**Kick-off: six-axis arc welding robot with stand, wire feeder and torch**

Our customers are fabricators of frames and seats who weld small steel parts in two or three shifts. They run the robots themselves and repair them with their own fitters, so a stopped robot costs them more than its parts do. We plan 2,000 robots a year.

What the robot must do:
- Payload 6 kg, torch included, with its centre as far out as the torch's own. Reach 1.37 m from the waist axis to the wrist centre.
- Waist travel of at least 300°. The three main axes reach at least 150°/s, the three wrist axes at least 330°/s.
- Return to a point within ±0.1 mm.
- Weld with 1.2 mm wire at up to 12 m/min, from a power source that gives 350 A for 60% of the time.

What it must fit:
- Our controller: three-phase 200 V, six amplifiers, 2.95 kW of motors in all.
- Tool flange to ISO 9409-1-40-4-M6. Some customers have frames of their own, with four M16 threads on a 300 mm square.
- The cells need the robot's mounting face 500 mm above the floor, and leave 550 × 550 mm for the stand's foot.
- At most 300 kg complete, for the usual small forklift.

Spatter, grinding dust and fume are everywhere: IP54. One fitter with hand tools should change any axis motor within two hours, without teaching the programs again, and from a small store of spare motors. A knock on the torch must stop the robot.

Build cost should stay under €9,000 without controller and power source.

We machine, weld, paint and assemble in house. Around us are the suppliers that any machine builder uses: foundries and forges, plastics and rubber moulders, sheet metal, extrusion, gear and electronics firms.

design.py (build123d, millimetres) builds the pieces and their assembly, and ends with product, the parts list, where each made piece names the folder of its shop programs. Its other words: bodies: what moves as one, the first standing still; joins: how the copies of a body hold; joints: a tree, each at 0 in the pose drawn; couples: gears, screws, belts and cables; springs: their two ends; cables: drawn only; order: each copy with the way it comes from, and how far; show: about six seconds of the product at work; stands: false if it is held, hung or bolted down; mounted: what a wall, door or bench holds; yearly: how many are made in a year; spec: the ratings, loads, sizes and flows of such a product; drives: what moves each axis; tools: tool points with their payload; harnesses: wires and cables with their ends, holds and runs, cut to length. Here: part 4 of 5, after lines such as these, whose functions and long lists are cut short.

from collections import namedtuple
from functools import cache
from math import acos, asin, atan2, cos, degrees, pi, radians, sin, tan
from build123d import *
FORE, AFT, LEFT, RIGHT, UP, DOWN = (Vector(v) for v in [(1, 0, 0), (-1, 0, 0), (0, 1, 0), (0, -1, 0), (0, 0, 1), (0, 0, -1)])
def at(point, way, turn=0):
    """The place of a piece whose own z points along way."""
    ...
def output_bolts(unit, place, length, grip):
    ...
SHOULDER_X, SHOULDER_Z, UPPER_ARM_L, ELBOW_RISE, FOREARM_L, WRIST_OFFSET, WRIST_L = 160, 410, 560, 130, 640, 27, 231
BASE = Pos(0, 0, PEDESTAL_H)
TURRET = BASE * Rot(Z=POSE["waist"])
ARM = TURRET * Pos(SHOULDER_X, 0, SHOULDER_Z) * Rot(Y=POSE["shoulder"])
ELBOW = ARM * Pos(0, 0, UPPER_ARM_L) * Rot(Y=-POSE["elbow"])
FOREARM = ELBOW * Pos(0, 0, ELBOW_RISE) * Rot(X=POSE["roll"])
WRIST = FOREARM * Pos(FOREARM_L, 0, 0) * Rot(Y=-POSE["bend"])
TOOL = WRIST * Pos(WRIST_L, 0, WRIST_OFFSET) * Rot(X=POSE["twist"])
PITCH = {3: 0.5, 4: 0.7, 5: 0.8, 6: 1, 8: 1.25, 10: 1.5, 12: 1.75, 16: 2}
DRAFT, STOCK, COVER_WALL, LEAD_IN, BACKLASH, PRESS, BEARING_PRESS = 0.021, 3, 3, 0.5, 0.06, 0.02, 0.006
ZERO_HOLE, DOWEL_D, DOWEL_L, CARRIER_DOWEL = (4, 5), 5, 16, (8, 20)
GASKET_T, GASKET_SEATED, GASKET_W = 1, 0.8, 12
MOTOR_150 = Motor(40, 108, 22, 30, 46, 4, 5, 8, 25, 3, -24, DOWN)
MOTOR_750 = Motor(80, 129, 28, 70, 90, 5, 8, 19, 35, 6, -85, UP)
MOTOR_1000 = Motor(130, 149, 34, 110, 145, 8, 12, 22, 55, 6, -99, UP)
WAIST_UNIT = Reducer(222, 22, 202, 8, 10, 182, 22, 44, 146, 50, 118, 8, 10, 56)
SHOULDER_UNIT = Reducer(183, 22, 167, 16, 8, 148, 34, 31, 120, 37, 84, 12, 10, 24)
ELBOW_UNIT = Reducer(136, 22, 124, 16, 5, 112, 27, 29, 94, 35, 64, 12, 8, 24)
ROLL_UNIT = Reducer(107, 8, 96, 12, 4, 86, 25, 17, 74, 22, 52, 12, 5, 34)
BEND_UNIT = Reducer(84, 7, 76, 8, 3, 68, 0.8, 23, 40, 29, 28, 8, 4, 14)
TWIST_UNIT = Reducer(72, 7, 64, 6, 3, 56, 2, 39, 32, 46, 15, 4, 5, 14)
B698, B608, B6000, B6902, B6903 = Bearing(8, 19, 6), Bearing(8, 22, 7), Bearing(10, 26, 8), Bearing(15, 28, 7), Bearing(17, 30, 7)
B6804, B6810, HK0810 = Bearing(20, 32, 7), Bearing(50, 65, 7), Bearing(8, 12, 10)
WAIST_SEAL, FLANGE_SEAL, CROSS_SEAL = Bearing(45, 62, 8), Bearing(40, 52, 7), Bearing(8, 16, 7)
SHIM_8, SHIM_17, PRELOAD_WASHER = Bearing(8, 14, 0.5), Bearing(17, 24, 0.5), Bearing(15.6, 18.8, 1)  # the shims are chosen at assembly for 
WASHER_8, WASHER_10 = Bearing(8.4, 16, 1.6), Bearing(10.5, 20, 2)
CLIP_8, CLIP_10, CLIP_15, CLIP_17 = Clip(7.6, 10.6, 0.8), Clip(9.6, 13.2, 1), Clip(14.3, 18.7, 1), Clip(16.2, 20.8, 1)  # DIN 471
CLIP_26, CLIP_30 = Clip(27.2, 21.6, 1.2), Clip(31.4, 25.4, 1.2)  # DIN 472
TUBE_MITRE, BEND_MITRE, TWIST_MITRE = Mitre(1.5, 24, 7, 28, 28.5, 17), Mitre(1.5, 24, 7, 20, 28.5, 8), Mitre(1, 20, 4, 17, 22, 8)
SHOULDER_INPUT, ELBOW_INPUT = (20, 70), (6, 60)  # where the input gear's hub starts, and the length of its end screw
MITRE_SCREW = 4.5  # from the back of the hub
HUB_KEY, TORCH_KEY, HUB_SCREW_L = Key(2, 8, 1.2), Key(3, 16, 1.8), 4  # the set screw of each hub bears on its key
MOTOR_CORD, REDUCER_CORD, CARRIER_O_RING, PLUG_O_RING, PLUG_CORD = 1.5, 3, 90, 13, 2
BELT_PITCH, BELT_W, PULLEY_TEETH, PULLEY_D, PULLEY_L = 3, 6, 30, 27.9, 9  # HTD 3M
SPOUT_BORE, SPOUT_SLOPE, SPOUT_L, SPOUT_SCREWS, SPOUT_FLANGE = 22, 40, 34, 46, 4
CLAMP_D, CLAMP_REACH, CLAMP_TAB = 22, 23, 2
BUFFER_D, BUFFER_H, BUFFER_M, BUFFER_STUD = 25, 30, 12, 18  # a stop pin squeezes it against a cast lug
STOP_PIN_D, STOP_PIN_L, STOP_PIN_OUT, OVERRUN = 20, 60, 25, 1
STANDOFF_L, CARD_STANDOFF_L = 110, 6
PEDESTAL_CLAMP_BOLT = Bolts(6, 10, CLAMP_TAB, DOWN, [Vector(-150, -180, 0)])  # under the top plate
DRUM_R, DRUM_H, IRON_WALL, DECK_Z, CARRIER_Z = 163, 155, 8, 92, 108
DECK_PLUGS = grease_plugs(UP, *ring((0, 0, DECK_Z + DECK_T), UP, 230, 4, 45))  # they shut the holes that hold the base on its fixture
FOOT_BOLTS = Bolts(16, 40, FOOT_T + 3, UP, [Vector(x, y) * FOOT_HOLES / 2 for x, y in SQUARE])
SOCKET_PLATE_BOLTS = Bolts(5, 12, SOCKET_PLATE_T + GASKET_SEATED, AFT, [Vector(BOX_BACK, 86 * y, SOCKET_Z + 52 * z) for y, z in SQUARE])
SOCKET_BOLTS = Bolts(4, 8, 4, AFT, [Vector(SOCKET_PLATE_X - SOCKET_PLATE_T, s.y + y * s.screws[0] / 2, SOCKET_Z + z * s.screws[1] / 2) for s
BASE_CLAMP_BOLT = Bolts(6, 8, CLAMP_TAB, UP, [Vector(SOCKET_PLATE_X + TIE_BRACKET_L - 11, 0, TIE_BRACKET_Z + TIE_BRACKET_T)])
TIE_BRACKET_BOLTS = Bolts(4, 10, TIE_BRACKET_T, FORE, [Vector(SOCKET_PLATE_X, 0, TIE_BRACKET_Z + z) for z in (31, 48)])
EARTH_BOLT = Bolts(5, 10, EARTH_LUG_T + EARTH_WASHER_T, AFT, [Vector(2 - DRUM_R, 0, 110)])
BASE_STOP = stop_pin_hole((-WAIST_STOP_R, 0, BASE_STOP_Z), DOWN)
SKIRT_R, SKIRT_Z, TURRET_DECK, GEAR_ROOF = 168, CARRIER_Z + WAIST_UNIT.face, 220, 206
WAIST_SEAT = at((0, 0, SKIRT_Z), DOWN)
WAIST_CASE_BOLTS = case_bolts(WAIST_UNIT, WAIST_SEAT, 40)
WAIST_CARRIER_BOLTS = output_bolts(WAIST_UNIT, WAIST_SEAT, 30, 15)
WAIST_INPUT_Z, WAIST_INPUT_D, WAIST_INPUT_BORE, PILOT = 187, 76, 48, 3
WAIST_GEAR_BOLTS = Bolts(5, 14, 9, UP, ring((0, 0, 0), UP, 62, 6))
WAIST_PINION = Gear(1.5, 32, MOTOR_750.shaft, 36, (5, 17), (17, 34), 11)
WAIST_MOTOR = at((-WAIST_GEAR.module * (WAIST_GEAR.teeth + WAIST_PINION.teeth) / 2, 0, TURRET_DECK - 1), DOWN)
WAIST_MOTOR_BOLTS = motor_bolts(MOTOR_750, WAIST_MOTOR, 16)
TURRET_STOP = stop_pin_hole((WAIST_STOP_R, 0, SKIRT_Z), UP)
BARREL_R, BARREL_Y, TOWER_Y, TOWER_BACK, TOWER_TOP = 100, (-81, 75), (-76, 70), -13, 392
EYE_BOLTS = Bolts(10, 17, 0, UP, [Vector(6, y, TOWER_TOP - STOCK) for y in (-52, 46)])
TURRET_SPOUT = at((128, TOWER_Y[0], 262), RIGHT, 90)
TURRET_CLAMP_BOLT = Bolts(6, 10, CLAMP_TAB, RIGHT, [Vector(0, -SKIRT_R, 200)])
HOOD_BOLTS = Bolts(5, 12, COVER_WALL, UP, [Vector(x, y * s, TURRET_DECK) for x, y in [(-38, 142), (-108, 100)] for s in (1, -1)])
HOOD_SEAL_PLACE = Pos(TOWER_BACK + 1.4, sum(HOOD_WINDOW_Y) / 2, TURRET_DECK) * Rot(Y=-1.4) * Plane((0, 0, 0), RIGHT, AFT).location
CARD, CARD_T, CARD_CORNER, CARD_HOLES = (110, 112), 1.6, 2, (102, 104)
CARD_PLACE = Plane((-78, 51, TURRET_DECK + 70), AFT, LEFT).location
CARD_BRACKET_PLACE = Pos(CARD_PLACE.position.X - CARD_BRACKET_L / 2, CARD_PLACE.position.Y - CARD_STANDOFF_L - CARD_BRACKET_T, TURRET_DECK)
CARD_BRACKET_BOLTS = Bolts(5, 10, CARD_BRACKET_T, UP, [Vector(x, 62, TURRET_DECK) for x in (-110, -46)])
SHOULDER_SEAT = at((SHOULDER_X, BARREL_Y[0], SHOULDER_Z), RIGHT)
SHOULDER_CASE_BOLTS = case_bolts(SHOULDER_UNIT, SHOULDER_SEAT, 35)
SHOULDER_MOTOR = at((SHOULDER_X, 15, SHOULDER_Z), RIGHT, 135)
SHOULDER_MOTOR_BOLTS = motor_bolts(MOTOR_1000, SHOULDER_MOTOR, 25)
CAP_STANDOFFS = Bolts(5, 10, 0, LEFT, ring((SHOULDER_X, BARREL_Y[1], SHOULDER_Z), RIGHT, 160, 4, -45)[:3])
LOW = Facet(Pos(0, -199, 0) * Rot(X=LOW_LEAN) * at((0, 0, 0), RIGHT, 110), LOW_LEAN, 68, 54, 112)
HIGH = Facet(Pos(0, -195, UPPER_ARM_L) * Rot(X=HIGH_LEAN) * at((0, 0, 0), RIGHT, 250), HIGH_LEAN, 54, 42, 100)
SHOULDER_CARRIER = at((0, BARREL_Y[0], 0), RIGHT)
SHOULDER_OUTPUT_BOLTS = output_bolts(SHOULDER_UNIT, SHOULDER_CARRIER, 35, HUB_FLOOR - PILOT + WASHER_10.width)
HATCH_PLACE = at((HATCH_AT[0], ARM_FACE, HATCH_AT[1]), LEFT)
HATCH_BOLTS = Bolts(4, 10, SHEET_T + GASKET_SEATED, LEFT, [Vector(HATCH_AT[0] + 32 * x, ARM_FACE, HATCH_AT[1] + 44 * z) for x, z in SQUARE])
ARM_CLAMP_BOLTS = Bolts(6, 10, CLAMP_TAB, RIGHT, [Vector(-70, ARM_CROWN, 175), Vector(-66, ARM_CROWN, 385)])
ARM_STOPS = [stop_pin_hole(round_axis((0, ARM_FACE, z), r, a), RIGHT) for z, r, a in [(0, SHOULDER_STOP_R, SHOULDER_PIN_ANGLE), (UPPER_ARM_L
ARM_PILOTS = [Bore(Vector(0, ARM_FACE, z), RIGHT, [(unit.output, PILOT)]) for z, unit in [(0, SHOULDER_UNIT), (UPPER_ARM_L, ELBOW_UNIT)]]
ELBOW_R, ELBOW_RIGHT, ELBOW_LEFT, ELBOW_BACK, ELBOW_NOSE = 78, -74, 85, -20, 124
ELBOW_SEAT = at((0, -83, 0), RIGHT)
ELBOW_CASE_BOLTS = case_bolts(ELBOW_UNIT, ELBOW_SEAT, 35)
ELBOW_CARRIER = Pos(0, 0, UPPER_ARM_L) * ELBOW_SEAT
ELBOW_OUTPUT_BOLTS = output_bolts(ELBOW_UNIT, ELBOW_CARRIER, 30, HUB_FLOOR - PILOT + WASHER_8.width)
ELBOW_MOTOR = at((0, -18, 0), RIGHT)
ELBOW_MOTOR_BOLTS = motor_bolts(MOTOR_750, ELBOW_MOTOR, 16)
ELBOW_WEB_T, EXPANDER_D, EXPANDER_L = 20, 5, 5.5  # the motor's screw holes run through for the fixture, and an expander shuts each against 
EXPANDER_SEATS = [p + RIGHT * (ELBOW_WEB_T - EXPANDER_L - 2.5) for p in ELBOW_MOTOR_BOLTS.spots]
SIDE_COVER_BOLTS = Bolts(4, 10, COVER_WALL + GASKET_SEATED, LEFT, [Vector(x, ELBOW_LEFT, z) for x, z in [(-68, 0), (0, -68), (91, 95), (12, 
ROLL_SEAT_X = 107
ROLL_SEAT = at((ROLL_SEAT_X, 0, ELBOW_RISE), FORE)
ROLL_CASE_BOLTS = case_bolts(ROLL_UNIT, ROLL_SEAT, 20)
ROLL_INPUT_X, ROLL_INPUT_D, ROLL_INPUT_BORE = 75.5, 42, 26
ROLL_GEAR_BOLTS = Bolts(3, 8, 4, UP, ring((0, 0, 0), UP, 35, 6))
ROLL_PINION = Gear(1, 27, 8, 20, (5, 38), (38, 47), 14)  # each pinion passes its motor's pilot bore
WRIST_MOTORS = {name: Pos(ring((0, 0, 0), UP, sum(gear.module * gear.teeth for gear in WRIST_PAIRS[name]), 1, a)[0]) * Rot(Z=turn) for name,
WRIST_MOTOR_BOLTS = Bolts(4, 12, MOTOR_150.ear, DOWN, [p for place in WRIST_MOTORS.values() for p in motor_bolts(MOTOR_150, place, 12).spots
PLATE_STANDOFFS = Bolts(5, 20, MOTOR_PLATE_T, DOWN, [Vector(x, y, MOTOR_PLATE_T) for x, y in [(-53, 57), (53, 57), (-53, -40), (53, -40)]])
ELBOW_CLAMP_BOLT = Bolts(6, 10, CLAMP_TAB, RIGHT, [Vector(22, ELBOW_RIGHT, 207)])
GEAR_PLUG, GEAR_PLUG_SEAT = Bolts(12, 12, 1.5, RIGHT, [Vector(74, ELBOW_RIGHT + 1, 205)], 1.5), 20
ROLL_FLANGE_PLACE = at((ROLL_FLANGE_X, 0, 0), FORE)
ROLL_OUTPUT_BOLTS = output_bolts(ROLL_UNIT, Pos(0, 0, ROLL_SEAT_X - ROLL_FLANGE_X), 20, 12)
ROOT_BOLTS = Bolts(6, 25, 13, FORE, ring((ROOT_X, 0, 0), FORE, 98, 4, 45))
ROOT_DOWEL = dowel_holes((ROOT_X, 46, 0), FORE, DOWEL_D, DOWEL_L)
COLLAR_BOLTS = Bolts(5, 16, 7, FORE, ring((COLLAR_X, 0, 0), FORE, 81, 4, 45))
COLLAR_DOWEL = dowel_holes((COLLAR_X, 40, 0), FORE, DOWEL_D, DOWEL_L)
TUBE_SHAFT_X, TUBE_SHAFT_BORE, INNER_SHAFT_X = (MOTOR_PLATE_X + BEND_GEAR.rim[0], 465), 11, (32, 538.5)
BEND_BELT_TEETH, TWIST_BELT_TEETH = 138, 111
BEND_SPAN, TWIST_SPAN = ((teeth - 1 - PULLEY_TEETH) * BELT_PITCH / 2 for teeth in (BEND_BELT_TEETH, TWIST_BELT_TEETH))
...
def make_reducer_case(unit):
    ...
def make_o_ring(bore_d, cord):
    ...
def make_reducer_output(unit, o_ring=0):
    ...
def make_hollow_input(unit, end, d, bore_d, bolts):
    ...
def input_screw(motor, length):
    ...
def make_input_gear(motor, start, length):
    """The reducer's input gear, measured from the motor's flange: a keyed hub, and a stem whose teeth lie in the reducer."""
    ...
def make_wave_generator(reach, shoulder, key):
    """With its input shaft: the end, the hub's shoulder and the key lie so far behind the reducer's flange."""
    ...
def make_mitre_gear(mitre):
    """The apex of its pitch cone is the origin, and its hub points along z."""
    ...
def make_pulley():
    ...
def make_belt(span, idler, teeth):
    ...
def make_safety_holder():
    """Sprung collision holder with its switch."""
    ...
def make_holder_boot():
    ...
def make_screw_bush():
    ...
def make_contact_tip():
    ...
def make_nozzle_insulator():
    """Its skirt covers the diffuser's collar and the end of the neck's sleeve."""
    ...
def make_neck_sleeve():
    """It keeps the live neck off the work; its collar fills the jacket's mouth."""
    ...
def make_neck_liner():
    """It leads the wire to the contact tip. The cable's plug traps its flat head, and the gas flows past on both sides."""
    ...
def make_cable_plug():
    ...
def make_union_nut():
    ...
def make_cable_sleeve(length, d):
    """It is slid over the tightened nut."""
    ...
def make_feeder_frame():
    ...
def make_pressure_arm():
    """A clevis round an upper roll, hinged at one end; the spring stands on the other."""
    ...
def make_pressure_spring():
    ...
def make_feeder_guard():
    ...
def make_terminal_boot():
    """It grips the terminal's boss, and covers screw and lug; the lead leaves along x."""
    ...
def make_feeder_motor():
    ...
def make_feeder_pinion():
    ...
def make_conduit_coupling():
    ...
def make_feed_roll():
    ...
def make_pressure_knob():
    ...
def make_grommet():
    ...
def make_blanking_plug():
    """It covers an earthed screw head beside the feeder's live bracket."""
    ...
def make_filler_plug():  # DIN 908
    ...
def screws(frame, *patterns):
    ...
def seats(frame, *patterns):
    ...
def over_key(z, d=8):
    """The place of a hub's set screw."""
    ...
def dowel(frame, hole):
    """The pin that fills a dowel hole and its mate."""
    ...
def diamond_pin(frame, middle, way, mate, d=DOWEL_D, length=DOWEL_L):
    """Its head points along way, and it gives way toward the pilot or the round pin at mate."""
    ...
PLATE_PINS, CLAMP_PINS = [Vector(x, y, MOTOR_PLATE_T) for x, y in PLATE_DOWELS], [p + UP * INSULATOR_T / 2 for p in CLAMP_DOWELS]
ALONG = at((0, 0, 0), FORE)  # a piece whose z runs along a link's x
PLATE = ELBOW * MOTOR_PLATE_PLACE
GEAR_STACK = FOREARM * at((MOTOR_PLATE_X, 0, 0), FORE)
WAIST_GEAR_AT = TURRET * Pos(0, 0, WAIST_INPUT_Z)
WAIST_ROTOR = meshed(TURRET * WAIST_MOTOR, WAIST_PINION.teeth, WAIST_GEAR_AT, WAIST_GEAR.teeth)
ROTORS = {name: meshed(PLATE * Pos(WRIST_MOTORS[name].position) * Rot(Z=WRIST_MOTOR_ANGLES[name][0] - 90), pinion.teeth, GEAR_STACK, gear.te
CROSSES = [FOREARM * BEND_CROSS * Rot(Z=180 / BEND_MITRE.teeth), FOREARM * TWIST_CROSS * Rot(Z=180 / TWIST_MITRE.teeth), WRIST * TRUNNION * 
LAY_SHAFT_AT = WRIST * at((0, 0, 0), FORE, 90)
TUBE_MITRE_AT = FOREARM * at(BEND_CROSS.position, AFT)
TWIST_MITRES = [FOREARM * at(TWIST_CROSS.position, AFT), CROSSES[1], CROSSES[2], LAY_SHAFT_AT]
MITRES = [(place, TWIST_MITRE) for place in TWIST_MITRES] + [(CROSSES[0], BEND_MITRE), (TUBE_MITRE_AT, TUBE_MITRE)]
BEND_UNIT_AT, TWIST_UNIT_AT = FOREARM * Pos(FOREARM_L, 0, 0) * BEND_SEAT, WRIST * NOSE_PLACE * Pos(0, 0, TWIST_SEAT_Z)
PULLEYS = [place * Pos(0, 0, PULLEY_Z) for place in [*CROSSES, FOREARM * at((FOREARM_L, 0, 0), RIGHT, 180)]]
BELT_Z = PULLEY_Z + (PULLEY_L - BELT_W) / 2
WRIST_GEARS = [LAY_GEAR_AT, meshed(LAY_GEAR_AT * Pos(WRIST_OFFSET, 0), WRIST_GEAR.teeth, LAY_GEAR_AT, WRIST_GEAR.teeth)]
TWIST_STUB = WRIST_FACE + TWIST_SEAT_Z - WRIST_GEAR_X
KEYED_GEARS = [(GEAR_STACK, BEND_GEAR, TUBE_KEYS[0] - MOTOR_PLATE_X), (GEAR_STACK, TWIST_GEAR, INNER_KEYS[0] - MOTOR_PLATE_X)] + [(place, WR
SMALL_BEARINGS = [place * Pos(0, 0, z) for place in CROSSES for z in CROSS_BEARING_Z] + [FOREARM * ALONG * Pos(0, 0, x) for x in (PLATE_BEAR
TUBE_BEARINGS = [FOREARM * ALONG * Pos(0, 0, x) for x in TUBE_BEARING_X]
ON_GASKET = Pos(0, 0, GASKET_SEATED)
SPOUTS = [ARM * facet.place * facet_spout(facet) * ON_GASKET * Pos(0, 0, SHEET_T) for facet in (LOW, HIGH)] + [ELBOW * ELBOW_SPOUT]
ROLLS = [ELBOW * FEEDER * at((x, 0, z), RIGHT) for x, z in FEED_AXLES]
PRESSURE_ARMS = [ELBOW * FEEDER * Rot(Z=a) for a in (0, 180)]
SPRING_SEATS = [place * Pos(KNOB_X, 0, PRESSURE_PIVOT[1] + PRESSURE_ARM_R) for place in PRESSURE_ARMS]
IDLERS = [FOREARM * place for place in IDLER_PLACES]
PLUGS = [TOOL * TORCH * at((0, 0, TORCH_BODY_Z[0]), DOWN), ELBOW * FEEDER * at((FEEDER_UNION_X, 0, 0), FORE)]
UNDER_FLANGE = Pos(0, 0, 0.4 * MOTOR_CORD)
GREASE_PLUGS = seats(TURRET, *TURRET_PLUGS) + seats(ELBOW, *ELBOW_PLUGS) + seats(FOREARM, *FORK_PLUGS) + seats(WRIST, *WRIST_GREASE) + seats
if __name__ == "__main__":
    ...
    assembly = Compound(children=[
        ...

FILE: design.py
        TURRET * WAIST_SEAT * make_reducer_case(WAIST_UNIT),  # Waist reducer case-1
        BASE * WAIST_SEAT * make_reducer_output(WAIST_UNIT, CARRIER_O_RING),  # Waist reducer carrier-1
        BASE * Pos(0, 0, CARRIER_Z + 0.4 * REDUCER_CORD) * make_o_ring(CARRIER_O_RING, REDUCER_CORD),  # Carrier O-ring-1
        TURRET * WAIST_SEAT * make_hollow_input(WAIST_UNIT, SKIRT_Z - WAIST_INPUT_Z, WAIST_INPUT_D, WAIST_INPUT_BORE, WAIST_GEAR_BOLTS),  # Waist reducer input-1
        TURRET * WAIST_SEAT * Pos(0, 0, seal_ring_z(WAIST_UNIT)) * make_o_ring(*case_o_ring(WAIST_UNIT)),  # Waist O-ring-1
        *screws(TURRET, WAIST_CASE_BOLTS),  # Waist case screw
        *screws(BASE, WAIST_CARRIER_BOLTS),  # Waist carrier screw
        WAIST_GEAR_AT * make_waist_gear(),  # Waist gear-1
        *screws(WAIST_GEAR_AT, WAIST_GEAR_BOLTS),  # Waist gear screw
        TURRET * WAIST_MOTOR * make_motor_case(MOTOR_750),  # Waist motor-1
        WAIST_ROTOR * make_motor_shaft(MOTOR_750),  # Waist motor shaft-1
        WAIST_ROTOR * make_waist_pinion(),  # Waist pinion-1
        WAIST_ROTOR * at((0, MOTOR_750.shaft / 2 + 8, WAIST_PINION.screw), LEFT) * make_set_screw(6, 8),  # Waist pinion screw-1
        *screws(TURRET, WAIST_MOTOR_BOLTS),  # Waist motor screw
        *[place * UNDER_FLANGE * make_o_ring(MOTOR_750.pilot, MOTOR_CORD) for place in (TURRET * WAIST_MOTOR, ELBOW * ELBOW_MOTOR)],  # Motor O-ring
        *[frame * at(hole.mouth - hole.way * STOP_PIN_OUT, hole.way) * make_pin(STOP_PIN_D + PRESS, STOP_PIN_L) for frame, hole in zip((BASE, TURRET, ARM, ARM), (BASE_STOP, TURRET_STOP, *ARM_STOPS))],  # Stop pin
        BASE * Pos(BASE_STOP.mouth) * make_ring(STOP_PIN_D - 0.2, BUFFER_D, STOP_PIN_OUT - 2),  # Stop sleeve-1
        *[place * make_eye_bolt() for place in seats(TURRET, EYE_BOLTS)],  # Eye bolt
        *[place * make_set_screw(8, 8) for place in GREASE_PLUGS],  # Grease plug
        *[place * make_set_screw(8, 8) for place in seats(BASE, DECK_PLUGS)],  # Deck plug
        TURRET * CARD_BRACKET_PLACE * make_card_bracket(),  # Card bracket-1
        *screws(TURRET, CARD_BRACKET_BOLTS),  # Card bracket screw
        *[place * make_standoff(3, CARD_STANDOFF_L, 3) for place in seats(TURRET * CARD_PLACE, card_posts(-CARD_STANDOFF_L))],  # Card standoff
        TURRET * CARD_PLACE * make_battery_card(),  # Battery card-1
        *screws(TURRET * CARD_PLACE, card_posts(CARD_T)),  # Card screw
        TURRET * HOOD_SEAL_PLACE * make_hood_seal(),  # Hood seal-1
        TURRET * make_turret_hood(),  # Turret hood-1
        *screws(TURRET, HOOD_BOLTS),  # Hood screw
        TURRET * TURRET_SPOUT * make_conduit_fitting(90),  # Conduit gland-1
        *screws(TURRET, spout_bolts(TURRET_SPOUT)),  # Gland screw

        TURRET * SHOULDER_SEAT * make_reducer_case(SHOULDER_UNIT),  # Shoulder reducer case-1
        ARM * SHOULDER_CARRIER * make_reducer_output(SHOULDER_UNIT),  # Shoulder reducer carrier-1
        TURRET * SHOULDER_MOTOR * make_input_gear(MOTOR_1000, *SHOULDER_INPUT),  # Shoulder reducer input-1
        TURRET * SHOULDER_SEAT * Pos(0, 0, seal_ring_z(SHOULDER_UNIT)) * make_o_ring(*case_o_ring(SHOULDER_UNIT)),  # Shoulder O-ring-1
        *screws(TURRET, SHOULDER_CASE_BOLTS),  # Shoulder case screw
        TURRET * SHOULDER_MOTOR * make_motor_case(MOTOR_1000),  # Shoulder motor-1
        TURRET * SHOULDER_MOTOR * make_motor_shaft(MOTOR_1000),  # Shoulder motor shaft-1
        TURRET * SHOULDER_MOTOR * UNDER_FLANGE * make_o_ring(MOTOR_1000.pilot, MOTOR_CORD),  # Shoulder motor O-ring-1
        *screws(TURRET, SHOULDER_MOTOR_BOLTS),  # Shoulder motor screw
        *screws(TURRET * SHOULDER_MOTOR, input_screw(MOTOR_1000, SHOULDER_INPUT[1])),  # Shoulder input screw
        *[place * make_standoff(5, STANDOFF_L, CAP_STANDOFFS.length) for place in seats(TURRET, CAP_STANDOFFS)],  # Cap standoff
        TURRET * make_shoulder_cap(),  # Shoulder cap-1
        TURRET * at((SHOULDER_X, BARREL_Y[1], SHOULDER_Z), LEFT) * make_cap_gasket(),  # Cap gasket-1
        *screws(TURRET, cover_bolts(CAP_STANDOFFS)),  # Cap screw
        ARM * make_upper_arm(),  # Upper arm-1
        *[ARM * at(pilot.mouth + RIGHT * PILOT, RIGHT) * make_sealing_cap(ELBOW_UNIT.centre, 7) for pilot in ARM_PILOTS],  # Carrier cap
        *screws(ARM, SHOULDER_OUTPUT_BOLTS),  # Shoulder carrier screw
        *screws(ARM, ELBOW_OUTPUT_BOLTS),  # Elbow carrier screw
        *[ARM * at(p, RIGHT) * make_ring(*WASHER_10) for p in washer_seats(SHOULDER_OUTPUT_BOLTS, WASHER_10)],  # Shoulder carrier washer
        *[ARM * at(p, RIGHT) * make_ring(*WASHER_8) for p in washer_seats(ELBOW_OUTPUT_BOLTS, WASHER_8)],  # Elbow carrier washer
        *[diamond_pin(ARM, hole.mouth, LEFT, pilot.mouth + RIGHT * PILOT, *CARRIER_DOWEL) for hole, pilot in zip(arm_dowel_holes(), ARM_PILOTS)],  # Carrier dowel
        ARM * LOW.place * make_lower_arm_gasket(),  # Lower arm gasket-1
        ARM * HIGH.place * make_upper_arm_gasket(),  # Upper arm gasket-1
        ARM * LOW.place * ON_GASKET * make_lower_arm_cover(),  # Lower arm cover-1
        ARM * HIGH.place * ON_GASKET * make_upper_arm_cover(),  # Upper arm cover-1
        *screws(ARM, *[moved(facet_bolts(facet), facet.place) for facet in (LOW, HIGH)]),  # Arm cover screw
        SPOUTS[0] * make_conduit_fitting(SPOUT_SLOPE),  # Conduit elbow-1
        *[place * make_conduit_fitting(SPOUT_SLOPE, SPOUT_BORE) for place in SPOUTS[1:]],  # Sleeve elbow
        *screws(Location(), *[spout_bolts(place) for place in SPOUTS]),  # Conduit screw
        ARM * HATCH_PLACE * make_hatch_gasket(),  # Hatch gasket-1
        ARM * HATCH_PLACE * ON_GASKET * make_arm_hatch(),  # Arm hatch-1
        *screws(ARM, HATCH_BOLTS),  # Hatch screw
        *screws(ARM, ARM_CLAMP_BOLTS),  # Arm clamp screw
        *screws(ARM, *spare_bolts()),  # Spare thread screw

        ELBOW * make_elbow_housing(),  # Elbow housing-1
        *[ELBOW * at(p, RIGHT) * make_pin(EXPANDER_D + 0.06, EXPANDER_L) for p in EXPANDER_SEATS],  # Sealing expander
        ELBOW * ELBOW_SEAT * make_reducer_case(ELBOW_UNIT),  # Elbow reducer case-1
        ARM * ELBOW_CARRIER * make_reducer_output(ELBOW_UNIT),  # Elbow reducer carrier-1
        ELBOW * ELBOW_MOTOR * make_input_gear(MOTOR_750, *ELBOW_INPUT),  # Elbow reducer input-1
        ELBOW * ELBOW_SEAT * Pos(0, 0, seal_ring_z(ELBOW_UNIT)) * make_o_ring(*case_o_ring(ELBOW_UNIT)),  # Elbow O-ring-1
        *screws(ELBOW, ELBOW_CASE_BOLTS),  # Elbow case screw
        ELBOW * ELBOW_MOTOR * make_motor_case(MOTOR_750),  # Elbow motor-1
        ELBOW * ELBOW_MOTOR * make_motor_shaft(MOTOR_750),  # Elbow motor shaft-1
        *screws(ELBOW, ELBOW_MOTOR_BOLTS),  # Elbow motor screw
        *screws(ELBOW * ELBOW_MOTOR, input_screw(MOTOR_750, ELBOW_INPUT[1])),  # Elbow input screw
        *screws(ELBOW, ELBOW_CLAMP_BOLT),  # Elbow clamp screw
        ELBOW * make_elbow_side_cover(),  # Elbow side cover-1
        ELBOW * at((0, ELBOW_LEFT + GASKET_T, 0), RIGHT) * make_side_cover_gasket(),  # Side cover gasket-1
        *screws(ELBOW, SIDE_COVER_BOLTS),  # Side cover screw
        ELBOW * at(GEAR_PLUG.spots[0], RIGHT) * make_ring(12.7, 18, GEAR_PLUG.grip),  # Filler seal-1
        seats(ELBOW, GEAR_PLUG)[0] * make_filler_plug(),  # Filler plug-1
        PLATE * make_motor_plate(),  # Motor plate-1
        PLATE * Pos(PLATE_PINS[0] + DOWN * DOWEL_L / 2) * make_pin(DOWEL_D, DOWEL_L),  # Plate dowel-1
        diamond_pin(PLATE, PLATE_PINS[1], DOWN, PLATE_PINS[0]),  # Plate diamond pin-1
        *[place * make_standoff(5, STANDOFF_L, PLATE_STANDOFFS.length) for place in seats(PLATE, PLATE_STANDOFFS)],  # Plate standoff
        *[PLATE * place * make_motor_case(MOTOR_150) for place in WRIST_MOTORS.values()],  # Wrist motor
        *[place * make_motor_shaft(MOTOR_150) for place in ROTORS.values()],  # Wrist motor shaft
        *screws(PLATE, WRIST_MOTOR_BOLTS),  # Wrist motor screw
        *[PLATE * place * UNDER_FLANGE * make_o_ring(MOTOR_150.pilot, MOTOR_CORD) for place in WRIST_MOTORS.values()],  # Wrist motor O-ring
        ROTORS["roll"] * make_roll_pinion(),  # Roll pinion-1
        ROTORS["bend"] * make_bend_pinion(),  # Bend pinion-1
        ROTORS["twist"] * make_twist_pinion(),  # Twist pinion-1
        *[place * at((0, MOTOR_150.shaft / 2 + HUB_SCREW_L, ROLL_PINION.screw), LEFT) * make_set_screw(4, HUB_SCREW_L) for place in ROTORS.values()],  # Pinion screw
        FOREARM * at((ROLL_INPUT_X, 0, 0), AFT) * make_roll_gear(),  # Roll gear-1
        *screws(FOREARM * at((ROLL_INPUT_X, 0, 0), AFT), ROLL_GEAR_BOLTS),  # Roll gear screw
        GEAR_STACK * make_bend_gear(),  # Bend gear-1
        GEAR_STACK * make_twist_gear(),  # Twist gear-1
        *[place * key_seat(gear.bore, z) * make_key(HUB_KEY) for place, gear, z in KEYED_GEARS],  # Gear key
        *[place * over_key(gear.screw, gear.bore) * make_set_screw(4, HUB_SCREW_L) for place, gear, _ in KEYED_GEARS],  # Gear screw
        ELBOW * make_elbow_rear_cover(),  # Elbow rear cover-1
        ELBOW * at((ELBOW_BACK - GASKET_T, 0, 0), FORE) * make_rear_cover_gasket(),  # Rear cover gasket-1
        *screws(PLATE, cover_bolts(PLATE_STANDOFFS)),  # Rear cover screw
        ELBOW * ROLL_SEAT * make_reducer_case(ROLL_UNIT),  # Roll reducer case-1
        FOREARM * at((ROLL_SEAT_X, 0, 0), FORE) * make_reducer_output(ROLL_UNIT),  # Roll reducer output-1
        FOREARM * at((ROLL_SEAT_X, 0, 0), FORE) * make_hollow_input(ROLL_UNIT, ROLL_INPUT_X - ROLL_SEAT_X, ROLL_INPUT_D, ROLL_INPUT_BORE, ROLL_GEAR_BOLTS),  # Roll wave generator-1
        *screws(ELBOW, ROLL_CASE_BOLTS),  # Roll case screw
        ELBOW * ROLL_SEAT * Pos(0, 0, seal_ring_z(ROLL_UNIT)) * make_o_ring(*case_o_ring(ROLL_UNIT)),  # Roll O-ring-1

        FOREARM * ROLL_FLANGE_PLACE * make_roll_flange(),  # Roll flange-1
        *screws(FOREARM * ROLL_FLANGE_PLACE, ROLL_OUTPUT_BOLTS),  # Roll output screw
        FOREARM * make_forearm_tube(),  # Forearm tube-1
        *screws(FOREARM, ROOT_BOLTS),  # Root screw
        *[dowel(FOREARM, holes[0]) for holes in (ROOT_DOWEL, COLLAR_DOWEL)],  # Forearm dowel
        FOREARM * ALONG * make_tube_shaft(),  # Tube shaft-1
        FOREARM * ALONG * make_inner_shaft(),  # Inner shaft-1
        TUBE_BEARINGS[0] * make_outer_ring(B6804),  # Bearing 6804 outer-1

        TUBE_BEARINGS[0] * make_inner_ring(B6804),  # Bearing 6804 inner-1
        TUBE_BEARINGS[1] * make_outer_ring(B6903),  # Bearing 6903 outer-1
        TUBE_BEARINGS[1] * make_inner_ring(B6903),  # Bearing 6903 inner-1
        *[FOREARM * ALONG * Pos(0, 0, x) * make_ring(HK0810.bore + 0.04, *HK0810[1:]) for x in (TUBE_SHAFT_X[0], TUBE_SHAFT_X[1] - HK0810.width)],  # Needle bearing
        TUBE_BEARINGS[1] * Pos(0, 0, B6903.width) * make_bearing_spacer(),  # Bearing spacer-1
        FOREARM * ALONG * Pos(0, 0, TUBE_CLIP_X) * make_circlip(CLIP_17),  # Shaft circlip 17-1
        TUBE_BEARINGS[1] * Pos(0, 0, B6903.width) * make_circlip(CLIP_30),  # Bore circlip 30-1
        FOREARM * make_fork(),  # Fork-1
        *[place * make_hexagon_bolt(COLLAR_BOLTS.m, COLLAR_BOLTS.length, 8, 3.5) for place in seats(FOREARM, COLLAR_BOLTS)],  # Collar screw
        TUBE_MITRE_AT * make_mitre_gear(TUBE_MITRE),  # Tube mitre gear-1
        CROSSES[0] * make_mitre_gear(BEND_MITRE),  # Bend mitre gear-1
        *[place * make_mitre_gear(TWIST_MITRE) for place in TWIST_MITRES],  # Twist mitre gear
        *[place * key_seat(mitre.bore, mitre.back - MITRE_SCREW) * make_key(HUB_KEY) for place, mitre in MITRES],  # Mitre key
        *[place * over_key(mitre.back - MITRE_SCREW, mitre.bore) * make_set_screw(4, HUB_SCREW_L) for place, mitre in MITRES],  # Mitre screw
        *[place * Pos(0, 0, mitre.back) * make_ring(*SHIM_8) for place, mitre in MITRES[:5]],  # Mitre shim
        TUBE_MITRE_AT * Pos(0, 0, TUBE_MITRE.back) * make_ring(*SHIM_17),  # Tube mitre shim-1
        *[FOREARM * place * make_bearing_cartridge() for place in (BEND_CROSS, TWIST_CROSS)],  # Bearing cartridge
        *screws(FOREARM, moved(CARTRIDGE_BOLTS, BEND_CROSS), moved(CARTRIDGE_BOLTS, TWIST_CROSS)),  # Cartridge screw
        CROSSES[0] * make_bend_cross_shaft(),  # Bend cross shaft-1
        *[place * make_cross_shaft() for place in CROSSES[1:]],  # Cross shaft
        *[place * make_outer_ring(B698) for place in SMALL_BEARINGS],  # Bearing 698 outer
        *[place * make_inner_ring(B698) for place in SMALL_BEARINGS],  # Bearing 698 inner
        *[place * at((0, 0, CROSS_SEAL_Z), DOWN) * make_lip_seal(CROSS_SEAL) for place in CROSSES],  # Cross shaft seal
        SMALL_BEARINGS[6] * Pos(0, 0, -PRELOAD_WASHER.width) * make_preload_washer(),  # Preload washer-1
        *[place * make_circlip(CLIP_8) for place in [pulley * Pos(0, 0, -CLIP_8.thick) for pulley in PULLEYS[:3]] + [FOREARM * ALONG * Pos(0, 0, x) for x in INNER_CLIPS]],  # Shaft circlip 8
        *[place * make_pulley() for place in PULLEYS],  # Pulley
        *[place * key_seat(8, PULLEY_L / 2) * make_key(HUB_KEY) for place in PULLEYS],  # Pulley key
        *[place * over_key(PULLEY_L / 2) * make_set_screw(4, HUB_SCREW_L) for place in PULLEYS],  # Pulley screw
        FOREARM * BEND_CROSS * Pos(0, 0, BELT_Z) * make_belt(BEND_SPAN, BEND_IDLER, BEND_BELT_TEETH),  # Bend belt-1
        FOREARM * TWIST_CROSS * Pos(0, 0, BELT_Z) * make_belt(TWIST_SPAN, TWIST_IDLER, TWIST_BELT_TEETH),  # Twist belt-1
        *[place * make_idler_eccentric() for place in IDLERS],  # Idler eccentric
        *[place * Pos(0, 0, ECCENTRIC_FOOT) * make_outer_ring(B6902) for place in IDLERS],  # Bearing 6902 outer
        *[place * Pos(0, 0, ECCENTRIC_FOOT) * make_inner_ring(B6902) for place in IDLERS],  # Bearing 6902 inner
        *[place * Pos(0, 0, ECCENTRIC_FOOT + B6902.width) * make_circlip(CLIP_15) for place in IDLERS],  # Shaft circlip 15
        *screws(Location(), *[moved(ECCENTRIC_BOLT, place) for place in IDLERS]),  # Idler screw
        *[FOREARM * at(way * FORK_HALF, way) * make_fork_gasket() for way in (LEFT, RIGHT)],  # Fork gasket
        *[FOREARM * Rot(X=a) * make_fork_cover() for a in (0, 180)],  # Fork cover
        *screws(FOREARM, *FORK_COVER_BOLTS),  # Fork cover screw
        BEND_UNIT_AT * make_reducer_case(BEND_UNIT),  # Bend reducer case-1
        WRIST * BEND_SEAT * make_reducer_output(BEND_UNIT),  # Bend reducer output-1
        BEND_UNIT_AT * Rot(Z=180) * make_wave_generator(*(z - FORK_HALF for z in (PULLEY_Z + PULLEY_L + 1, PULLEY_Z, PULLEY_KEY_Z))),  # Bend wave generator-1
        *screws(FOREARM, BEND_CASE_BOLTS),  # Bend case screw

        WRIST * make_wrist_body(),  # Wrist body-1
        *screws(WRIST, BEND_OUTPUT_BOLTS),  # Bend output screw
        WRIST * TRUNNION * make_wrist_trunnion(),  # Wrist trunnion-1
        *screws(WRIST * TRUNNION, TRUNNION_BOLTS),  # Trunnion screw
        WRIST * TRUNNION * Pos(0, 0, TRUNNION_BEARING_Z) * make_outer_ring(B6810),  # Bearing 6810 outer-1
        WRIST * TRUNNION * Pos(0, 0, TRUNNION_BEARING_Z) * make_inner_ring(B6810),  # Bearing 6810 inner-1
        *[WRIST * at(b.mouth, -b.way) * make_sealing_cap(b.steps[0][0], 8) for b in WRIST_PLUGS],  # Wrist plug
        LAY_SHAFT_AT * make_lay_shaft(),  # Lay shaft-1
        WRIST * ALONG * Pos(0, 0, LAY_BEARING_X[0]) * make_outer_ring(B608),  # Bearing 608 outer-1
        WRIST * ALONG * Pos(0, 0, LAY_BEARING_X[0]) * make_inner_ring(B608),  # Bearing 608 inner-1
        WRIST * ALONG * Pos(0, 0, LAY_BEARING_X[1]) * make_outer_ring(B6000),  # Bearing 6000 outer-1
        WRIST * ALONG * Pos(0, 0, LAY_BEARING_X[1]) * make_inner_ring(B6000),  # Bearing 6000 inner-1
        WRIST * ALONG * Pos(0, 0, LAY_BEARING_X[1] + B6000.width) * make_circlip(CLIP_10),  # Shaft circlip 10-1
        WRIST * ALONG * Pos(0, 0, LAY_BEARING_X[1] + B6000.width) * make_circlip(CLIP_26),  # Bore circlip 26-1
        *[place * make_wrist_gear() for place in WRIST_GEARS],  # Wrist gear
        WRIST * NOSE_PLACE * make_wrist_nose(),  # Wrist nose-1
        *screws(WRIST * NOSE_PLACE, NOSE_BOLTS),  # Nose screw
        TWIST_UNIT_AT * make_reducer_case(TWIST_UNIT),  # Twist reducer case-1
        TOOL * FLANGE_PLACE * TWIST_OUTPUT_SEAT * make_reducer_output(TWIST_UNIT),  # Twist reducer output-1
        WRIST_GEARS[1] * Pos(0, 0, TWIST_STUB) * make_wave_generator(*(TWIST_STUB - z for z in (0, WRIST_GEAR.rim[1], WRIST_GEAR_KEY))),  # Twist wave generator-1
        *screws(WRIST * NOSE_PLACE, TWIST_CASE_BOLTS),  # Twist case screw
        WRIST * NOSE_PLACE * at((0, 0, NOSE_L - 1), DOWN) * make_lip_seal(FLANGE_SEAL),  # Flange seal-1
        TOOL * FLANGE_PLACE * make_tool_flange(),  # Tool flange-1
        *screws(TOOL * FLANGE_PLACE, TWIST_OUTPUT_BOLTS),  # Twist output screw

        diamond_pin(TOOL * FLANGE_PLACE, flange_dowel(UP).mouth, UP, Vector(), FLANGE_DOWEL, 2 * FLANGE_DOWEL),  # Flange dowel-1
        TOOL * FLANGE_PLACE * make_torch_adapter(),  # Torch adapter-1
        *screws(TOOL * FLANGE_PLACE, ADAPTER_BOLTS),  # Adapter screw
        TOOL * make_holder_arm(),  # Holder arm-1
        *screws(TOOL, PIVOT_BOLTS),  # Holder arm screw
        *[TOOL * at(p + LEFT * (ADAPTER_HALF - PIVOT_DOWEL_L / 2), LEFT) * make_pin(DOWEL_D, PIVOT_DOWEL_L) for p in PIVOT_DOWELS],  # Holder arm dowel
        dowel(TOOL * TORCH, TOP_DOWELS[0][0]),  # Holder top dowel-1
        diamond_pin(TOOL * TORCH, TOP_DOWELS[1][0].mouth, UP, TOP_DOWELS[0][0].mouth, *TOP_DOWEL),  # Holder diamond pin-1
        TOOL * TORCH * at(CLAMP_PINS[0], DOWN) * make_locating_pin(DOWEL_D, DOWEL_L),  # Clamp dowel-1
        diamond_pin(TOOL * TORCH, CLAMP_PINS[1], DOWN, CLAMP_PINS[0]),  # Clamp diamond pin-1
        TOOL * TORCH * make_safety_holder(),  # Safety holder-1
        TOOL * TORCH * make_holder_boot(),  # Holder boot-1
        *screws(TOOL * TORCH, HOLDER_TOP_BOLTS),  # Holder top screw
        TOOL * TORCH * Pos(0, 0, HOLDER_Z[1]) * make_holder_insulator(),  # Holder insulator-1
        TOOL * TORCH * make_torch_clamp(),  # Torch clamp-1
        *[place * make_screw_bush() for place in seats(TOOL * TORCH, HOLDER_BOLTS)],  # Holder screw bush
        *screws(TOOL * TORCH, HOLDER_BOLTS),  # Holder screw
        *screws(TOOL * TORCH, CLAMP_BOLT),  # Torch clamp screw
        TOOL * TORCH * make_torch_body(),  # Torch body-1
        TOOL * TORCH * TORCH_KEY_SIDE * make_torch_jacket(),  # Torch jacket-1
        TOOL * TORCH * TORCH_KEY_SIDE * key_seat(TORCH_D, 0, TORCH_KEY) * make_key(TORCH_KEY),  # Torch key-1
        TOOL * TORCH * make_neck_liner(),  # Neck liner-1
        TOOL * TORCH * make_torch_neck(),  # Torch neck-1
        TOOL * TORCH * make_neck_sleeve(),  # Neck sleeve-1
        TOOL * TORCH * NECK_TIP * make_gas_diffuser(),  # Gas diffuser-1
        TOOL * TORCH * NECK_TIP * Pos(0, 0, DIFFUSER_L) * make_contact_tip(),  # Contact tip-1
        TOOL * TORCH * NECK_TIP * make_nozzle_insulator(),  # Nozzle insulator-1
        TOOL * TORCH * NECK_TIP * make_gas_nozzle(),  # Gas nozzle-1
        PLUGS[0] * make_cable_plug(),  # Torch plug-1
        PLUGS[0] * make_cable_sleeve(*TORCH_SLEEVE),  # Torch sleeve-1
        PLUGS[1] * make_cable_plug(),  # Feeder plug-1
        PLUGS[1] * make_cable_sleeve(*FEEDER_SLEEVE),  # Feeder sleeve-1
        *[place * Pos(0, 0, PLUG_SEAL_Z) * make_o_ring(PLUG_O_RING, PLUG_CORD) for place in PLUGS],  # Plug O-ring
        PLUGS[0] * make_union_nut(),  # Torch union nut-1
        PLUGS[1] * make_union_nut(),  # Feeder union nut-1

        ELBOW * PAD * make_feeder_insulator(),  # Feeder insulator-1
        *[ELBOW * PAD * Pos(p) * make_ring(*PAD_WASHER) for p in washer_seats(PAD_BOLTS, PAD_WASHER)],  # Insulator washer
        *screws(ELBOW * PAD, PAD_BOLTS),  # Insulator screw
        *[place * Pos(0, 0, PAD_BOLTS.m) * make_blanking_plug() for place in seats(ELBOW * PAD, PAD_BOLTS)],  # Insulator cap
        ELBOW * FEEDER_BRACKET_PLACE * make_feeder_bracket(),  # Feeder bracket-1
        *screws(ELBOW * PAD, FEEDER_BRACKET_BOLTS),  # Feeder bracket screw
        ELBOW * FEEDER * make_feeder_frame(),  # Feeder frame-1
        ELBOW * FEEDER * make_feeder_motor(),  # Feeder motor-1
        *screws(ELBOW * FEEDER, FEEDER_MOTOR_BOLTS),  # Feeder motor screw
        ELBOW * FEEDER * at((FEEDER_IN, 0, 0), AFT) * make_conduit_coupling(),  # Conduit coupling-1
        *[place * make_feed_roll() for place in ROLLS[:4]],  # Feed roll
        ROLLS[4] * make_feeder_pinion(),  # Feeder pinion-1
        *[place * make_pressure_arm() for place in PRESSURE_ARMS],  # Pressure arm
        *[place * make_pressure_spring() for place in SPRING_SEATS],  # Pressure spring
        ELBOW * FEEDER * make_feeder_guard(),  # Feeder guard-1
                *screws(ELBOW * FEEDER, GUARD_BOLT),  # Guard screw
        *[ELBOW * FEEDER * Pos(x, 0, KNOB_Z) * make_pressure_knob() for x in (-KNOB_X, KNOB_X)],  # Pressure knob
        ELBOW * GROMMET * make_grommet(),  # Grommet-1
        *screws(ELBOW * FEEDER, FEEDER_BOLTS),  # Feeder screw
        *screws(ELBOW * FEEDER, TERMINAL_BOLT),  # Terminal screw
        ELBOW * FEEDER * Plane(TERMINAL_BOLT.spots[0], WELD_LEAD_WAY, RIGHT).location * make_terminal_boot(),  # Terminal boot-1
    ])


# ================================================================ the product
SCREWS = {
    "Foot bolt": [FOOT_BOLTS], "Socket plate screw": [SOCKET_PLATE_BOLTS], "Socket screw": [SOCKET_BOLTS], "Harness bracket screw": [TIE_BRACKET_BOLTS], "Base clamp screw": [BASE_CLAMP_BOLT],
    "Waist case screw": [WAIST_CASE_BOLTS], "Waist carrier screw": [WAIST_CARRIER_BOLTS], "Waist gear screw": [WAIST_GEAR_BOLTS], "Waist motor screw": [WAIST_MOTOR_BOLTS],
    "Card bracket screw": [CARD_BRACKET_BOLTS], "Card screw": [card_posts(0)], "Hood screw": [HOOD_BOLTS], "Gland screw": [spout_bolts(TURRET_SPOUT)],
    "Shoulder case screw": [SHOULDER_CASE_BOLTS], "Shoulder motor screw": [SHOULDER_MOTOR_BOLTS], "Shoulder input screw": [input_screw(MOTOR_1000, SHOULDER_INPUT[1])],
    "Cap screw": [cover_bolts(CAP_STANDOFFS)], "Shoulder carrier screw": [SHOULDER_OUTPUT_BOLTS], "Elbow carrier screw": [ELBOW_OUTPUT_BOLTS],
    "Arm cover screw": [facet_bolts(LOW), facet_bolts(HIGH)], "Conduit screw": [spout_bolts(place) for place in SPOUTS], "Hatch screw": [HATCH_BOLTS], "Arm clamp screw": [ARM_CLAMP_BOLTS],
    "Elbow case screw": [ELBOW_CASE_BOLTS], "Elbow motor screw": [ELBOW_MOTOR_BOLTS], "Elbow input screw": [input_screw(MOTOR_750, ELBOW_INPUT[1])], "Side cover screw": [SIDE_COVER_BOLTS],
    "Wrist motor screw": [WRIST_MOTOR_BOLTS], "Roll gear screw": [ROLL_GEAR_BOLTS], "Rear cover screw": [cover_bolts(PLATE_STANDOFFS)], "Roll case screw": [ROLL_CASE_BOLTS],
    "Roll output screw": [ROLL_OUTPUT_BOLTS], "Root screw": [ROOT_BOLTS], "Collar screw": [COLLAR_BOLTS], "Cartridge screw": [CARTRIDGE_BOLTS] * 2, "Fork cover screw": FORK_COVER_BOLTS,
    "Bend case screw": [BEND_CASE_BOLTS], "Bend output screw": [BEND_OUTPUT_BOLTS], "Trunnion screw": [TRUNNION_BOLTS], "Nose screw": [NOSE_BOLTS], "Twist case screw": [TWIST_CASE_BOLTS],
    "Twist output screw": [TWIST_OUTPUT_BOLTS], "Adapter screw": [ADAPTER_BOLTS], "Holder arm screw": [PIVOT_BOLTS], "Holder top screw": [HOLDER_TOP_BOLTS], "Holder screw": [HOLDER_BOLTS],
    "Torch clamp screw": [CLAMP_BOLT], "Insulator screw": [PAD_BOLTS], "Feeder bracket screw": [FEEDER_BRACKET_BOLTS], "Feeder screw": [FEEDER_BOLTS], "Terminal screw": [TERMINAL_BOLT],
    "Feeder motor screw": [FEEDER_MOTOR_BOLTS], "Elbow clamp screw": [ELBOW_CLAMP_BOLT], "Earth screw": [EARTH_BOLT], "Guard screw": [GUARD_BOLT],
    "Turret clamp screw": [TURRET_CLAMP_BOLT], "Pedestal clamp screw": [PEDESTAL_CLAMP_BOLT], "Spare thread screw": spare_bolts(), "Idler screw": [ECCENTRIC_BOLT] * 2,
}
WHITE, BLACK, GREY = "#e4e2dc paint", "#17171a paint", "#b4b7a8 paint"
STEEL, ALLOY, CAST_ALU, ALU, COVER_PLASTIC = "mild steel S235", "alloy steel 42CrMo4", "aluminium A356", "aluminium 6061-T6", "PC-ABS V0"


def made(material, finish, *names, **more):
    return {name: {"folder": name.lower().replace(" ", "_"), "material": material, "finish": finish, **more} for name in names}


def bought(name, material, finish, grams, threads=(), **more):
    return {"bought": name, "material": material, "finish": finish, "grams": grams, **({"threads": list(threads)} if threads else {}), **more}


def steel_diamond_pin(d, length, grams):
    return bought(f"diamond locating pin {d} x {length}, shank p6, head g6", "hardened steel", "bright steel", grams)


def thread(start, way, m, depth, male=False, fine=0):
    return {"male": male, "d": m, "pitch": fine or PITCH[m], "from": Vector(start), "to": Vector(start) + way * depth}


def threads(bolts, depth):
    return [thread(p, -bolts.up, bolts.m, depth) for p in bolts.spots]


def union_thread(start, way, male=True):
    return thread(start, way, UNION_M, UNION_THREAD_L, male, UNION_PITCH)


def servo(name, motor, rating, grams):
    sold = f"AC servo motor 200 V {rating}, with shaft seal, 24 V spring brake and absolute encoder"
    return {name: bought(sold, "aluminium", "black paint", grams[0]), name + " shaft": bought(sold, "steel", "bright steel", grams[1], [thread((0, 0, motor.reach), DOWN, 6, 16)] * (motor.key > 3))}


def reducer(names, unit, sold, grams, input_threads=()):
    case, output, drive = names
    return {case: bought(sold, "alloy steel", "blackened steel", grams[0]),
            output: bought(sold, "alloy steel", "bright steel", grams[1], threads(output_bolts(unit, Location(), 0, 0), 2.4 * unit.out_m)),
            drive: bought(sold, "alloy steel", "bright steel", grams[2], input_threads)}


def cycloidal(joint):
    return [f"{joint} reducer case", f"{joint} reducer carrier", f"{joint} reducer input"]


def strain_wave(joint):
    return [f"{joint} reducer case", f"{joint} reducer output", f"{joint} wave generator"]


def mitre_gear(mitre, grams):
    screw = thread((mitre.hub_d / 2, 0, mitre.back - MITRE_SCREW), AFT, 4, (mitre.hub_d - mitre.bore) / 2)
    return bought(f"hardened mitre gear, module {mitre.module}, {mitre.teeth} teeth, bore {mitre.bore} with keyway", "steel", "blackened steel", grams, [screw])


def standoff(m, length, stud, grams):
    return bought(f"hexagon standoff M{m} x {length}, stud {stud}", "steel", "zinc steel", grams, [thread((0, 0, 0), DOWN, m, stud, True), thread((0, 0, length), DOWN, m, min(length - 1, 10))])


FEEDER_UNIT = "four-roll wire feeder, 24 V 65 W motor with gearbox, 24 V gas valve, 1.5 to 15 m/min"
TORCH_CABLE = "coaxial torch cable, 350 A, with liner and two switch cores"
HOLDER_UNIT = "torch safety holder with collision switch, 24 V"
PIECES = {
    **made(STEEL, GREY, "Foot plate", "Top plate", "Column channel", "Column web"),
    **made("cast iron", BLACK, "Base", "Turret"),
    **made(CAST_ALU, WHITE, "Upper arm", "Elbow housing", "Forearm tube", "Fork", "Wrist body"),
    **made(COVER_PLASTIC, "#17171a plastic", "Turret hood", "Shoulder cap"),
    **made(COVER_PLASTIC, "#e4e2dc plastic", "Elbow side cover", "Elbow rear cover", "Fork cover"),
    **made("aluminium 5052-H32", WHITE, "Lower arm cover", "Upper arm cover", "Arm hatch"),
    **made(STEEL, BLACK, "Socket plate"),
    **made(STEEL, "zinc steel", "Harness bracket", "Card bracket", "Feeder bracket"),
    **made("rubber NBR", "black rubber", *GASKETS),
    **made("foam", "black rubber", "Hood seal"),
    **made("FR4", "green", "Battery card"),
    **made("case-hardening steel 16MnCr5", "bright steel", "Waist gear", "Waist pinion", "Roll gear", "Bend gear", "Twist gear", "Roll pinion", "Bend pinion", "Twist pinion", "Wrist gear"),
    **made(ALLOY, "bright steel", "Tube shaft", "Cross shaft", "Bend cross shaft", "Lay shaft"),
    **made("hardened shaft steel", "bright steel", "Inner shaft"),
    **made("steel C45", "bright steel", "Cable tube", "Wrist trunnion", "Bearing spacer", "Idler eccentric"),
    **made("steel C45", "nickel", "Tool flange"),
    **made(ALU, WHITE, "Roll flange", "Wrist nose"),
    **made(ALU, "aluminium", "Motor plate", "Bearing cartridge", "Torch adapter", "Holder arm", "Torch clamp"),
    **made("phenolic laminate", "#1c48c8 paint", "Feeder insulator"),
    **made("phenolic laminate", "#4a2c1c plastic", "Holder insulator"),
    **made("phenolic laminate", BLACK, "Torch jacket"),
    **made("brass C360", "brass", "Torch body", threads=[union_thread((0, 0, TORCH_BODY_Z[0]), UP)]),
    **made("brass C360", "brass", "Gas diffuser", threads=[thread((0, 0, z0), UP, m, z1 - z0, True, 1) for m, (z0, z1) in ((DIFFUSER_M, DIFFUSER_THREAD), (NECK_M, DIFFUSER_STUD))]),
    **made("copper", "copper", "Torch neck"),
    **made("copper", "nickel", "Gas nozzle", threads=[thread((0, 0, NOZZLE_Z[0]), UP, NOZZLE_M, NOZZLE_THREAD_L, fine=1)]),
    **servo("Waist motor", MOTOR_750, "750 W 2.4 N m, to 5000 rpm", (2600, 300)),
    **servo("Shoulder motor", MOTOR_1000, "1000 W 4.8 N m, to 4000 rpm", (5600, 500)),
    **servo("Elbow motor", MOTOR_750, "750 W 2.4 N m, to 5000 rpm", (2600, 300)),
    **servo("Wrist motor", MOTOR_150, "150 W 0.48 N m, to 6500 rpm", (680, 45)),
    **reducer(cycloidal("Waist"), WAIST_UNIT, "hollow cycloidal reducer, size 50, 57 to 1, 490 N m, with main bearings", (8900, 5200, 500), threads(moved(WAIST_GEAR_BOLTS, at((0, 0, SKIRT_Z - WAIST_INPUT_Z), DOWN)), 6)),
    **reducer(cycloidal("Shoulder"), SHOULDER_UNIT, "cycloidal reducer, size 60, 121 to 1, 600 N m, with main bearings", (6200, 2730, 370)),
    **reducer(cycloidal("Elbow"), ELBOW_UNIT, "cycloidal reducer, size 25, 126 to 1, 245 N m, with main bearings", (2700, 1500, 290)),
    **reducer(strain_wave("Roll"), ROLL_UNIT, "strain wave reducer, hollow, size 25, 50 to 1, 39 N m, with input bearings and a crossed roller bearing for 258 N m", (1130, 490, 190), threads(moved(ROLL_GEAR_BOLTS, at((0, 0, ROLL_INPUT_X - ROLL_SEAT_X), DOWN)), 5)),
    **reducer(strain_wave("Bend"), BEND_UNIT, "strain wave reducer, size 20, 80 to 1, 34 N m, with keyed input shaft in two ball bearings, and crossed roller bearing", (500, 234, 31)),
    **reducer(strain_wave("Twist"), TWIST_UNIT, "strain wave reducer, size 17, 50 to 1, 11 N m, with keyed input shaft in two ball bearings, and crossed roller bearing", (425, 242, 35)),
    "Tube mitre gear": mitre_gear(TUBE_MITRE, 55), "Bend mitre gear": mitre_gear(BEND_MITRE, 55), "Twist mitre gear": mitre_gear(TWIST_MITRE, 18),
    "Pulley": bought("timing pulley HTD 3M, 30 teeth, 6 mm belt, bore 8 with keyway", "steel", "blackened steel", 40, [thread((PULLEY_D / 2 - 1.5, 0, PULLEY_L / 2), AFT, 4, 8)]),

    "Bend belt": bought(f"timing belt HTD 3M, 6 wide, endless, {BEND_BELT_TEETH * BELT_PITCH} long", "rubber", "black rubber", 6, flexible=True),
    "Twist belt": bought(f"timing belt HTD 3M, 6 wide, endless, {TWIST_BELT_TEETH * BELT_PITCH} long", "rubber", "black rubber", 5, flexible=True),
    **{f"Bearing {size} {side}": {"bought": f"BEARING {size}"} for size in (698, 608, 6000, 6804, 6902, 6903) for side in ("outer", "inner")},
    **{f"Bearing 6810 {side}": bought("thin section bearing 50 x 65 x 7, sealed", "bearing steel", "ground steel", 26) for side in ("outer", "inner")},
    "Needle bearing": bought("drawn cup needle bearing HK0810, 8 x 12 x 10", "bearing steel", "bright steel", 3),
    **{f"Shaft circlip {d}": bought(f"shaft circlip DIN 471 {d} x {clip.thick}", "spring steel", "blackened steel", grams, flexible=True) for d, clip, grams in [(8, CLIP_8, 0.2), (10, CLIP_10, 0.4), (15, CLIP_15, 0.7), (17, CLIP_17, 0.9)]},
    **{f"Bore circlip {d}": bought(f"bore circlip DIN 472 {d} x {clip.thick}", "spring steel", "blackened steel", grams, flexible=True) for d, clip, grams in [(26, CLIP_26, 1.6), (30, CLIP_30, 2.1)]},
    "Waist seal": bought("rotary shaft seal 45 x 62 x 8, type A, nbr", "rubber NBR", "black rubber", 25),
    "Flange seal": bought("rotary shaft seal 40 x 52 x 7, type A, nbr", "rubber NBR", "black rubber", 12),
    "Cross shaft seal": bought("rotary shaft seal 8 x 16 x 7, type A, nbr", "rubber NBR", "black rubber", 2),
    "Mitre shim": bought("shim ring 8 x 14 x 0.5, steel, DIN 988", "steel", "bright steel", 0.4), "Tube mitre shim": bought("shim ring 17 x 24 x 0.5, steel, DIN 988", "steel", "bright steel", 0.9),
    "Preload washer": bought("spring washer for a 19 mm bearing, 1.8 free, 55 N at 1.0", "spring steel", "blackened steel", 0.2, flexible=True),
    **{name: bought("parallel key DIN6885 A 2 x 2 x 8, steel C45", "steel C45", "bright steel", 0.24) for name in ("Gear key", "Mitre key", "Pulley key")},
    "Torch key": bought("parallel key DIN6885 A 3 x 3 x 16, steel C45", "steel C45", "bright steel", 1.1),
    **{f"{joint} O-ring": {"bought": "ORING {}x{}".format(*case_o_ring(unit))} for joint, unit in [("Waist", WAIST_UNIT), ("Shoulder", SHOULDER_UNIT), ("Elbow", ELBOW_UNIT), ("Roll", ROLL_UNIT)]},
    "Wrist motor O-ring": {"bought": f"ORING {MOTOR_150.pilot}x{MOTOR_CORD}"},
    "Motor O-ring": {"bought": f"ORING {MOTOR_750.pilot}x{MOTOR_CORD}"}, "Shoulder motor O-ring": {"bought": f"ORING {MOTOR_1000.pilot}x{MOTOR_CORD}"},
    "Carrier O-ring": {"bought": f"ORING {CARRIER_O_RING}x{REDUCER_CORD}"}, "Plug O-ring": {"bought": f"ORING {PLUG_O_RING}x{PLUG_CORD}"},
    "Sealing expander": bought("ball expander sealing plug 5 x 5.5, with serrated sleeve", "stainless steel", "bright steel", 0.8),
    "Carrier cap": bought("sealing end cap 24 x 7, nbr on steel", "rubber NBR", "black rubber", 6),
    **{name: {"bought": f"ISO{4017 if name == 'Collar screw' else 4762} M{patterns[0].m}x{patterns[0].length}"} for name, patterns in SCREWS.items()},
    **{name: {"bought": f"ISO4026 M4x{HUB_SCREW_L}"} for name in ("Pinion screw", "Gear screw", "Mitre screw", "Pulley screw")},
    "Waist pinion screw": {"bought": "ISO4026 M6x8"},
    "Shoulder carrier washer": {"bought": "ISO7089 M10"}, "Elbow carrier washer": {"bought": "ISO7089 M8"}, "Foot washer": {"bought": "ISO7089 M16"}, "Insulator washer": {"bought": "ISO7089 M6"},
    **{name: bought("taper screw plug DIN906 M8x1, steel, hexagon socket 4", "steel", "blackened steel", 2.5, [thread((0, 0, 0), DOWN, 8, 8, True, 1)]) for name in ("Grease plug", "Deck plug")},
    "Plate dowel": {"bought": f"ISO2338 {DOWEL_D}x{DOWEL_L}"}, "Flange dowel": steel_diamond_pin(FLANGE_DOWEL, 2 * FLANGE_DOWEL, 2.2),
    "Forearm dowel": {"bought": f"ISO2338 {DOWEL_D}x{DOWEL_L}"}, "Carrier dowel": steel_diamond_pin(*CARRIER_DOWEL, 6.6),
    "Plate diamond pin": steel_diamond_pin(DOWEL_D, DOWEL_L, 2.1), "Holder diamond pin": steel_diamond_pin(*TOP_DOWEL, 0.46),
    "Holder arm dowel": {"bought": f"ISO2338 {DOWEL_D}x{PIVOT_DOWEL_L}"}, "Holder top dowel": {"bought": "ISO2338 {}x{}".format(*TOP_DOWEL)},
    "Clamp dowel": bought(f"zirconia dowel pin {DOWEL_D} x {DOWEL_L}, shank p6, head g6", "zirconia ceramic", "white plastic", 1.9),
    "Clamp diamond pin": bought(f"zirconia diamond locating pin {DOWEL_D} x {DOWEL_L}, shank p6, head g6", "zirconia ceramic", "white plastic", 1.6),
    "Stop pin": bought("hardened dowel pin 20 m6 x 60, steel, ISO 8734", "hardened steel", "bright steel", 147),
    "Stop sleeve": bought("urethane tube 20 x 25 x 23, 95 Shore A", "polyurethane", "black rubber", 5),
    "Earth lock washer": bought("serrated lock washer DIN 6798 A 5.3", "spring steel", "zinc steel", 0.3),
    "Filler plug": bought("screw plug DIN908 M12x1.5, steel, hexagon socket 6", "steel", "blackened steel", 14, [thread((0, 0, 0), DOWN, GEAR_PLUG.m, GEAR_PLUG.length, True, GEAR_PLUG.fine)]),
    "Filler seal": bought("bonded seal M12, 12.7 x 18 x 1.5, nitrile, 400 bar", "steel", "zinc steel", 1),
    "Eye bolt": bought("eye bolt DIN580 M10, 230 kg", "forged steel C15E", "zinc steel", 110, [thread((0, 0, 0), DOWN, 10, EYE_BOLTS.length, True)]),
    "Stop buffer": bought("urethane buffer 25 x 30, 95 Shore A, with M12 stud", "polyurethane", "black rubber", 42, [thread((0, 0, 0), DOWN, BUFFER_M, BUFFER_STUD, True)]),
    "Card standoff": standoff(3, CARD_STANDOFF_L, 3, 1), "Cap standoff": standoff(5, STANDOFF_L, CAP_STANDOFFS.length, 47), "Plate standoff": standoff(5, STANDOFF_L, PLATE_STANDOFFS.length, 49),
    "Base socket": bought("heavy-duty bulkhead socket, size 10 B, 42 contacts, 250 V 10 A", "aluminium", "grey paint", 190),
    "Power socket": bought("heavy-duty bulkhead socket, size 16 B, 72 contacts, 250 V 10 A", "aluminium", "grey paint", 250),
    "Cable clamp": bought(f"cushioned loop clamp for a {CLAMP_D} mm bundle, M6", "zinc steel", "zinc steel", 17),
    "Cable bush": bought("split cable grommet 39 x 22", "rubber NBR", "black rubber", 14),
    "Mouth bush": bought("flanged plastic bush 35 x 39 x 50", "PA6", "black plastic", 14),
    "Conduit gland": bought("split conduit gland with flange seal, straight, size 23, IP66", "PA6", "black plastic", 24),
    "Conduit elbow": bought("split conduit gland with flange seal, angled, size 23, IP66", "PA6", "#2a2a2e plastic", 26),
    "Sleeve elbow": bought("split cable gland with flange seal, angled, for a 20 to 22 mm sleeve, IP66", "PA6", "#2a2a2e plastic", 28),
    "Wrist plug": bought("sealing end cap 30 x 8, nbr on steel", "rubber NBR", WHITE, 9),
    "Safety holder": bought(HOLDER_UNIT, "aluminium", "aluminium", 380, threads(HOLDER_TOP_BOLTS, 10) + threads(HOLDER_BOLTS, 10)),
    "Holder boot": bought(HOLDER_UNIT, "rubber", "black rubber", 15),
    "Contact tip": bought("contact tip M6 for 1.2 mm wire", "copper", "copper", 14, [thread((0, 0, 0), DOWN, 6, TIP_THREAD_L, True)]),
    "Nozzle insulator": bought("nozzle insulator for a 350 A torch, with brass threads", "glass-filled silicone resin", "#3a3a3c plastic", 22,
                               [thread((0, 0, DIFFUSER_COLLAR), UP, DIFFUSER_M, NOZZLE_Z[0], fine=1), thread((0, 0, NOZZLE_Z[0]), UP, NOZZLE_M, NOZZLE_THREAD_L, True, 1)]),
    "Neck liner": bought("coiled wire liner for 1.2 mm wire, with head", "spring steel wire", "bright steel", 15, flexible=True),
    "Neck sleeve": bought("insulating sleeve for a 16 mm torch neck, 2 mm wall, to 260 C", "silicone rubber on glass braid", "black rubber", 32, flexible=True),
    "Holder screw bush": bought("insulating collar bush M5, steel faced", "glass epoxy laminate", "#4a2c1c plastic", 2),
    "Torch plug": bought("torch end of a " + TORCH_CABLE, "brass", "brass", 62), "Torch sleeve": bought("torch end of a " + TORCH_CABLE, "PVC", "#a81430 plastic", 110),
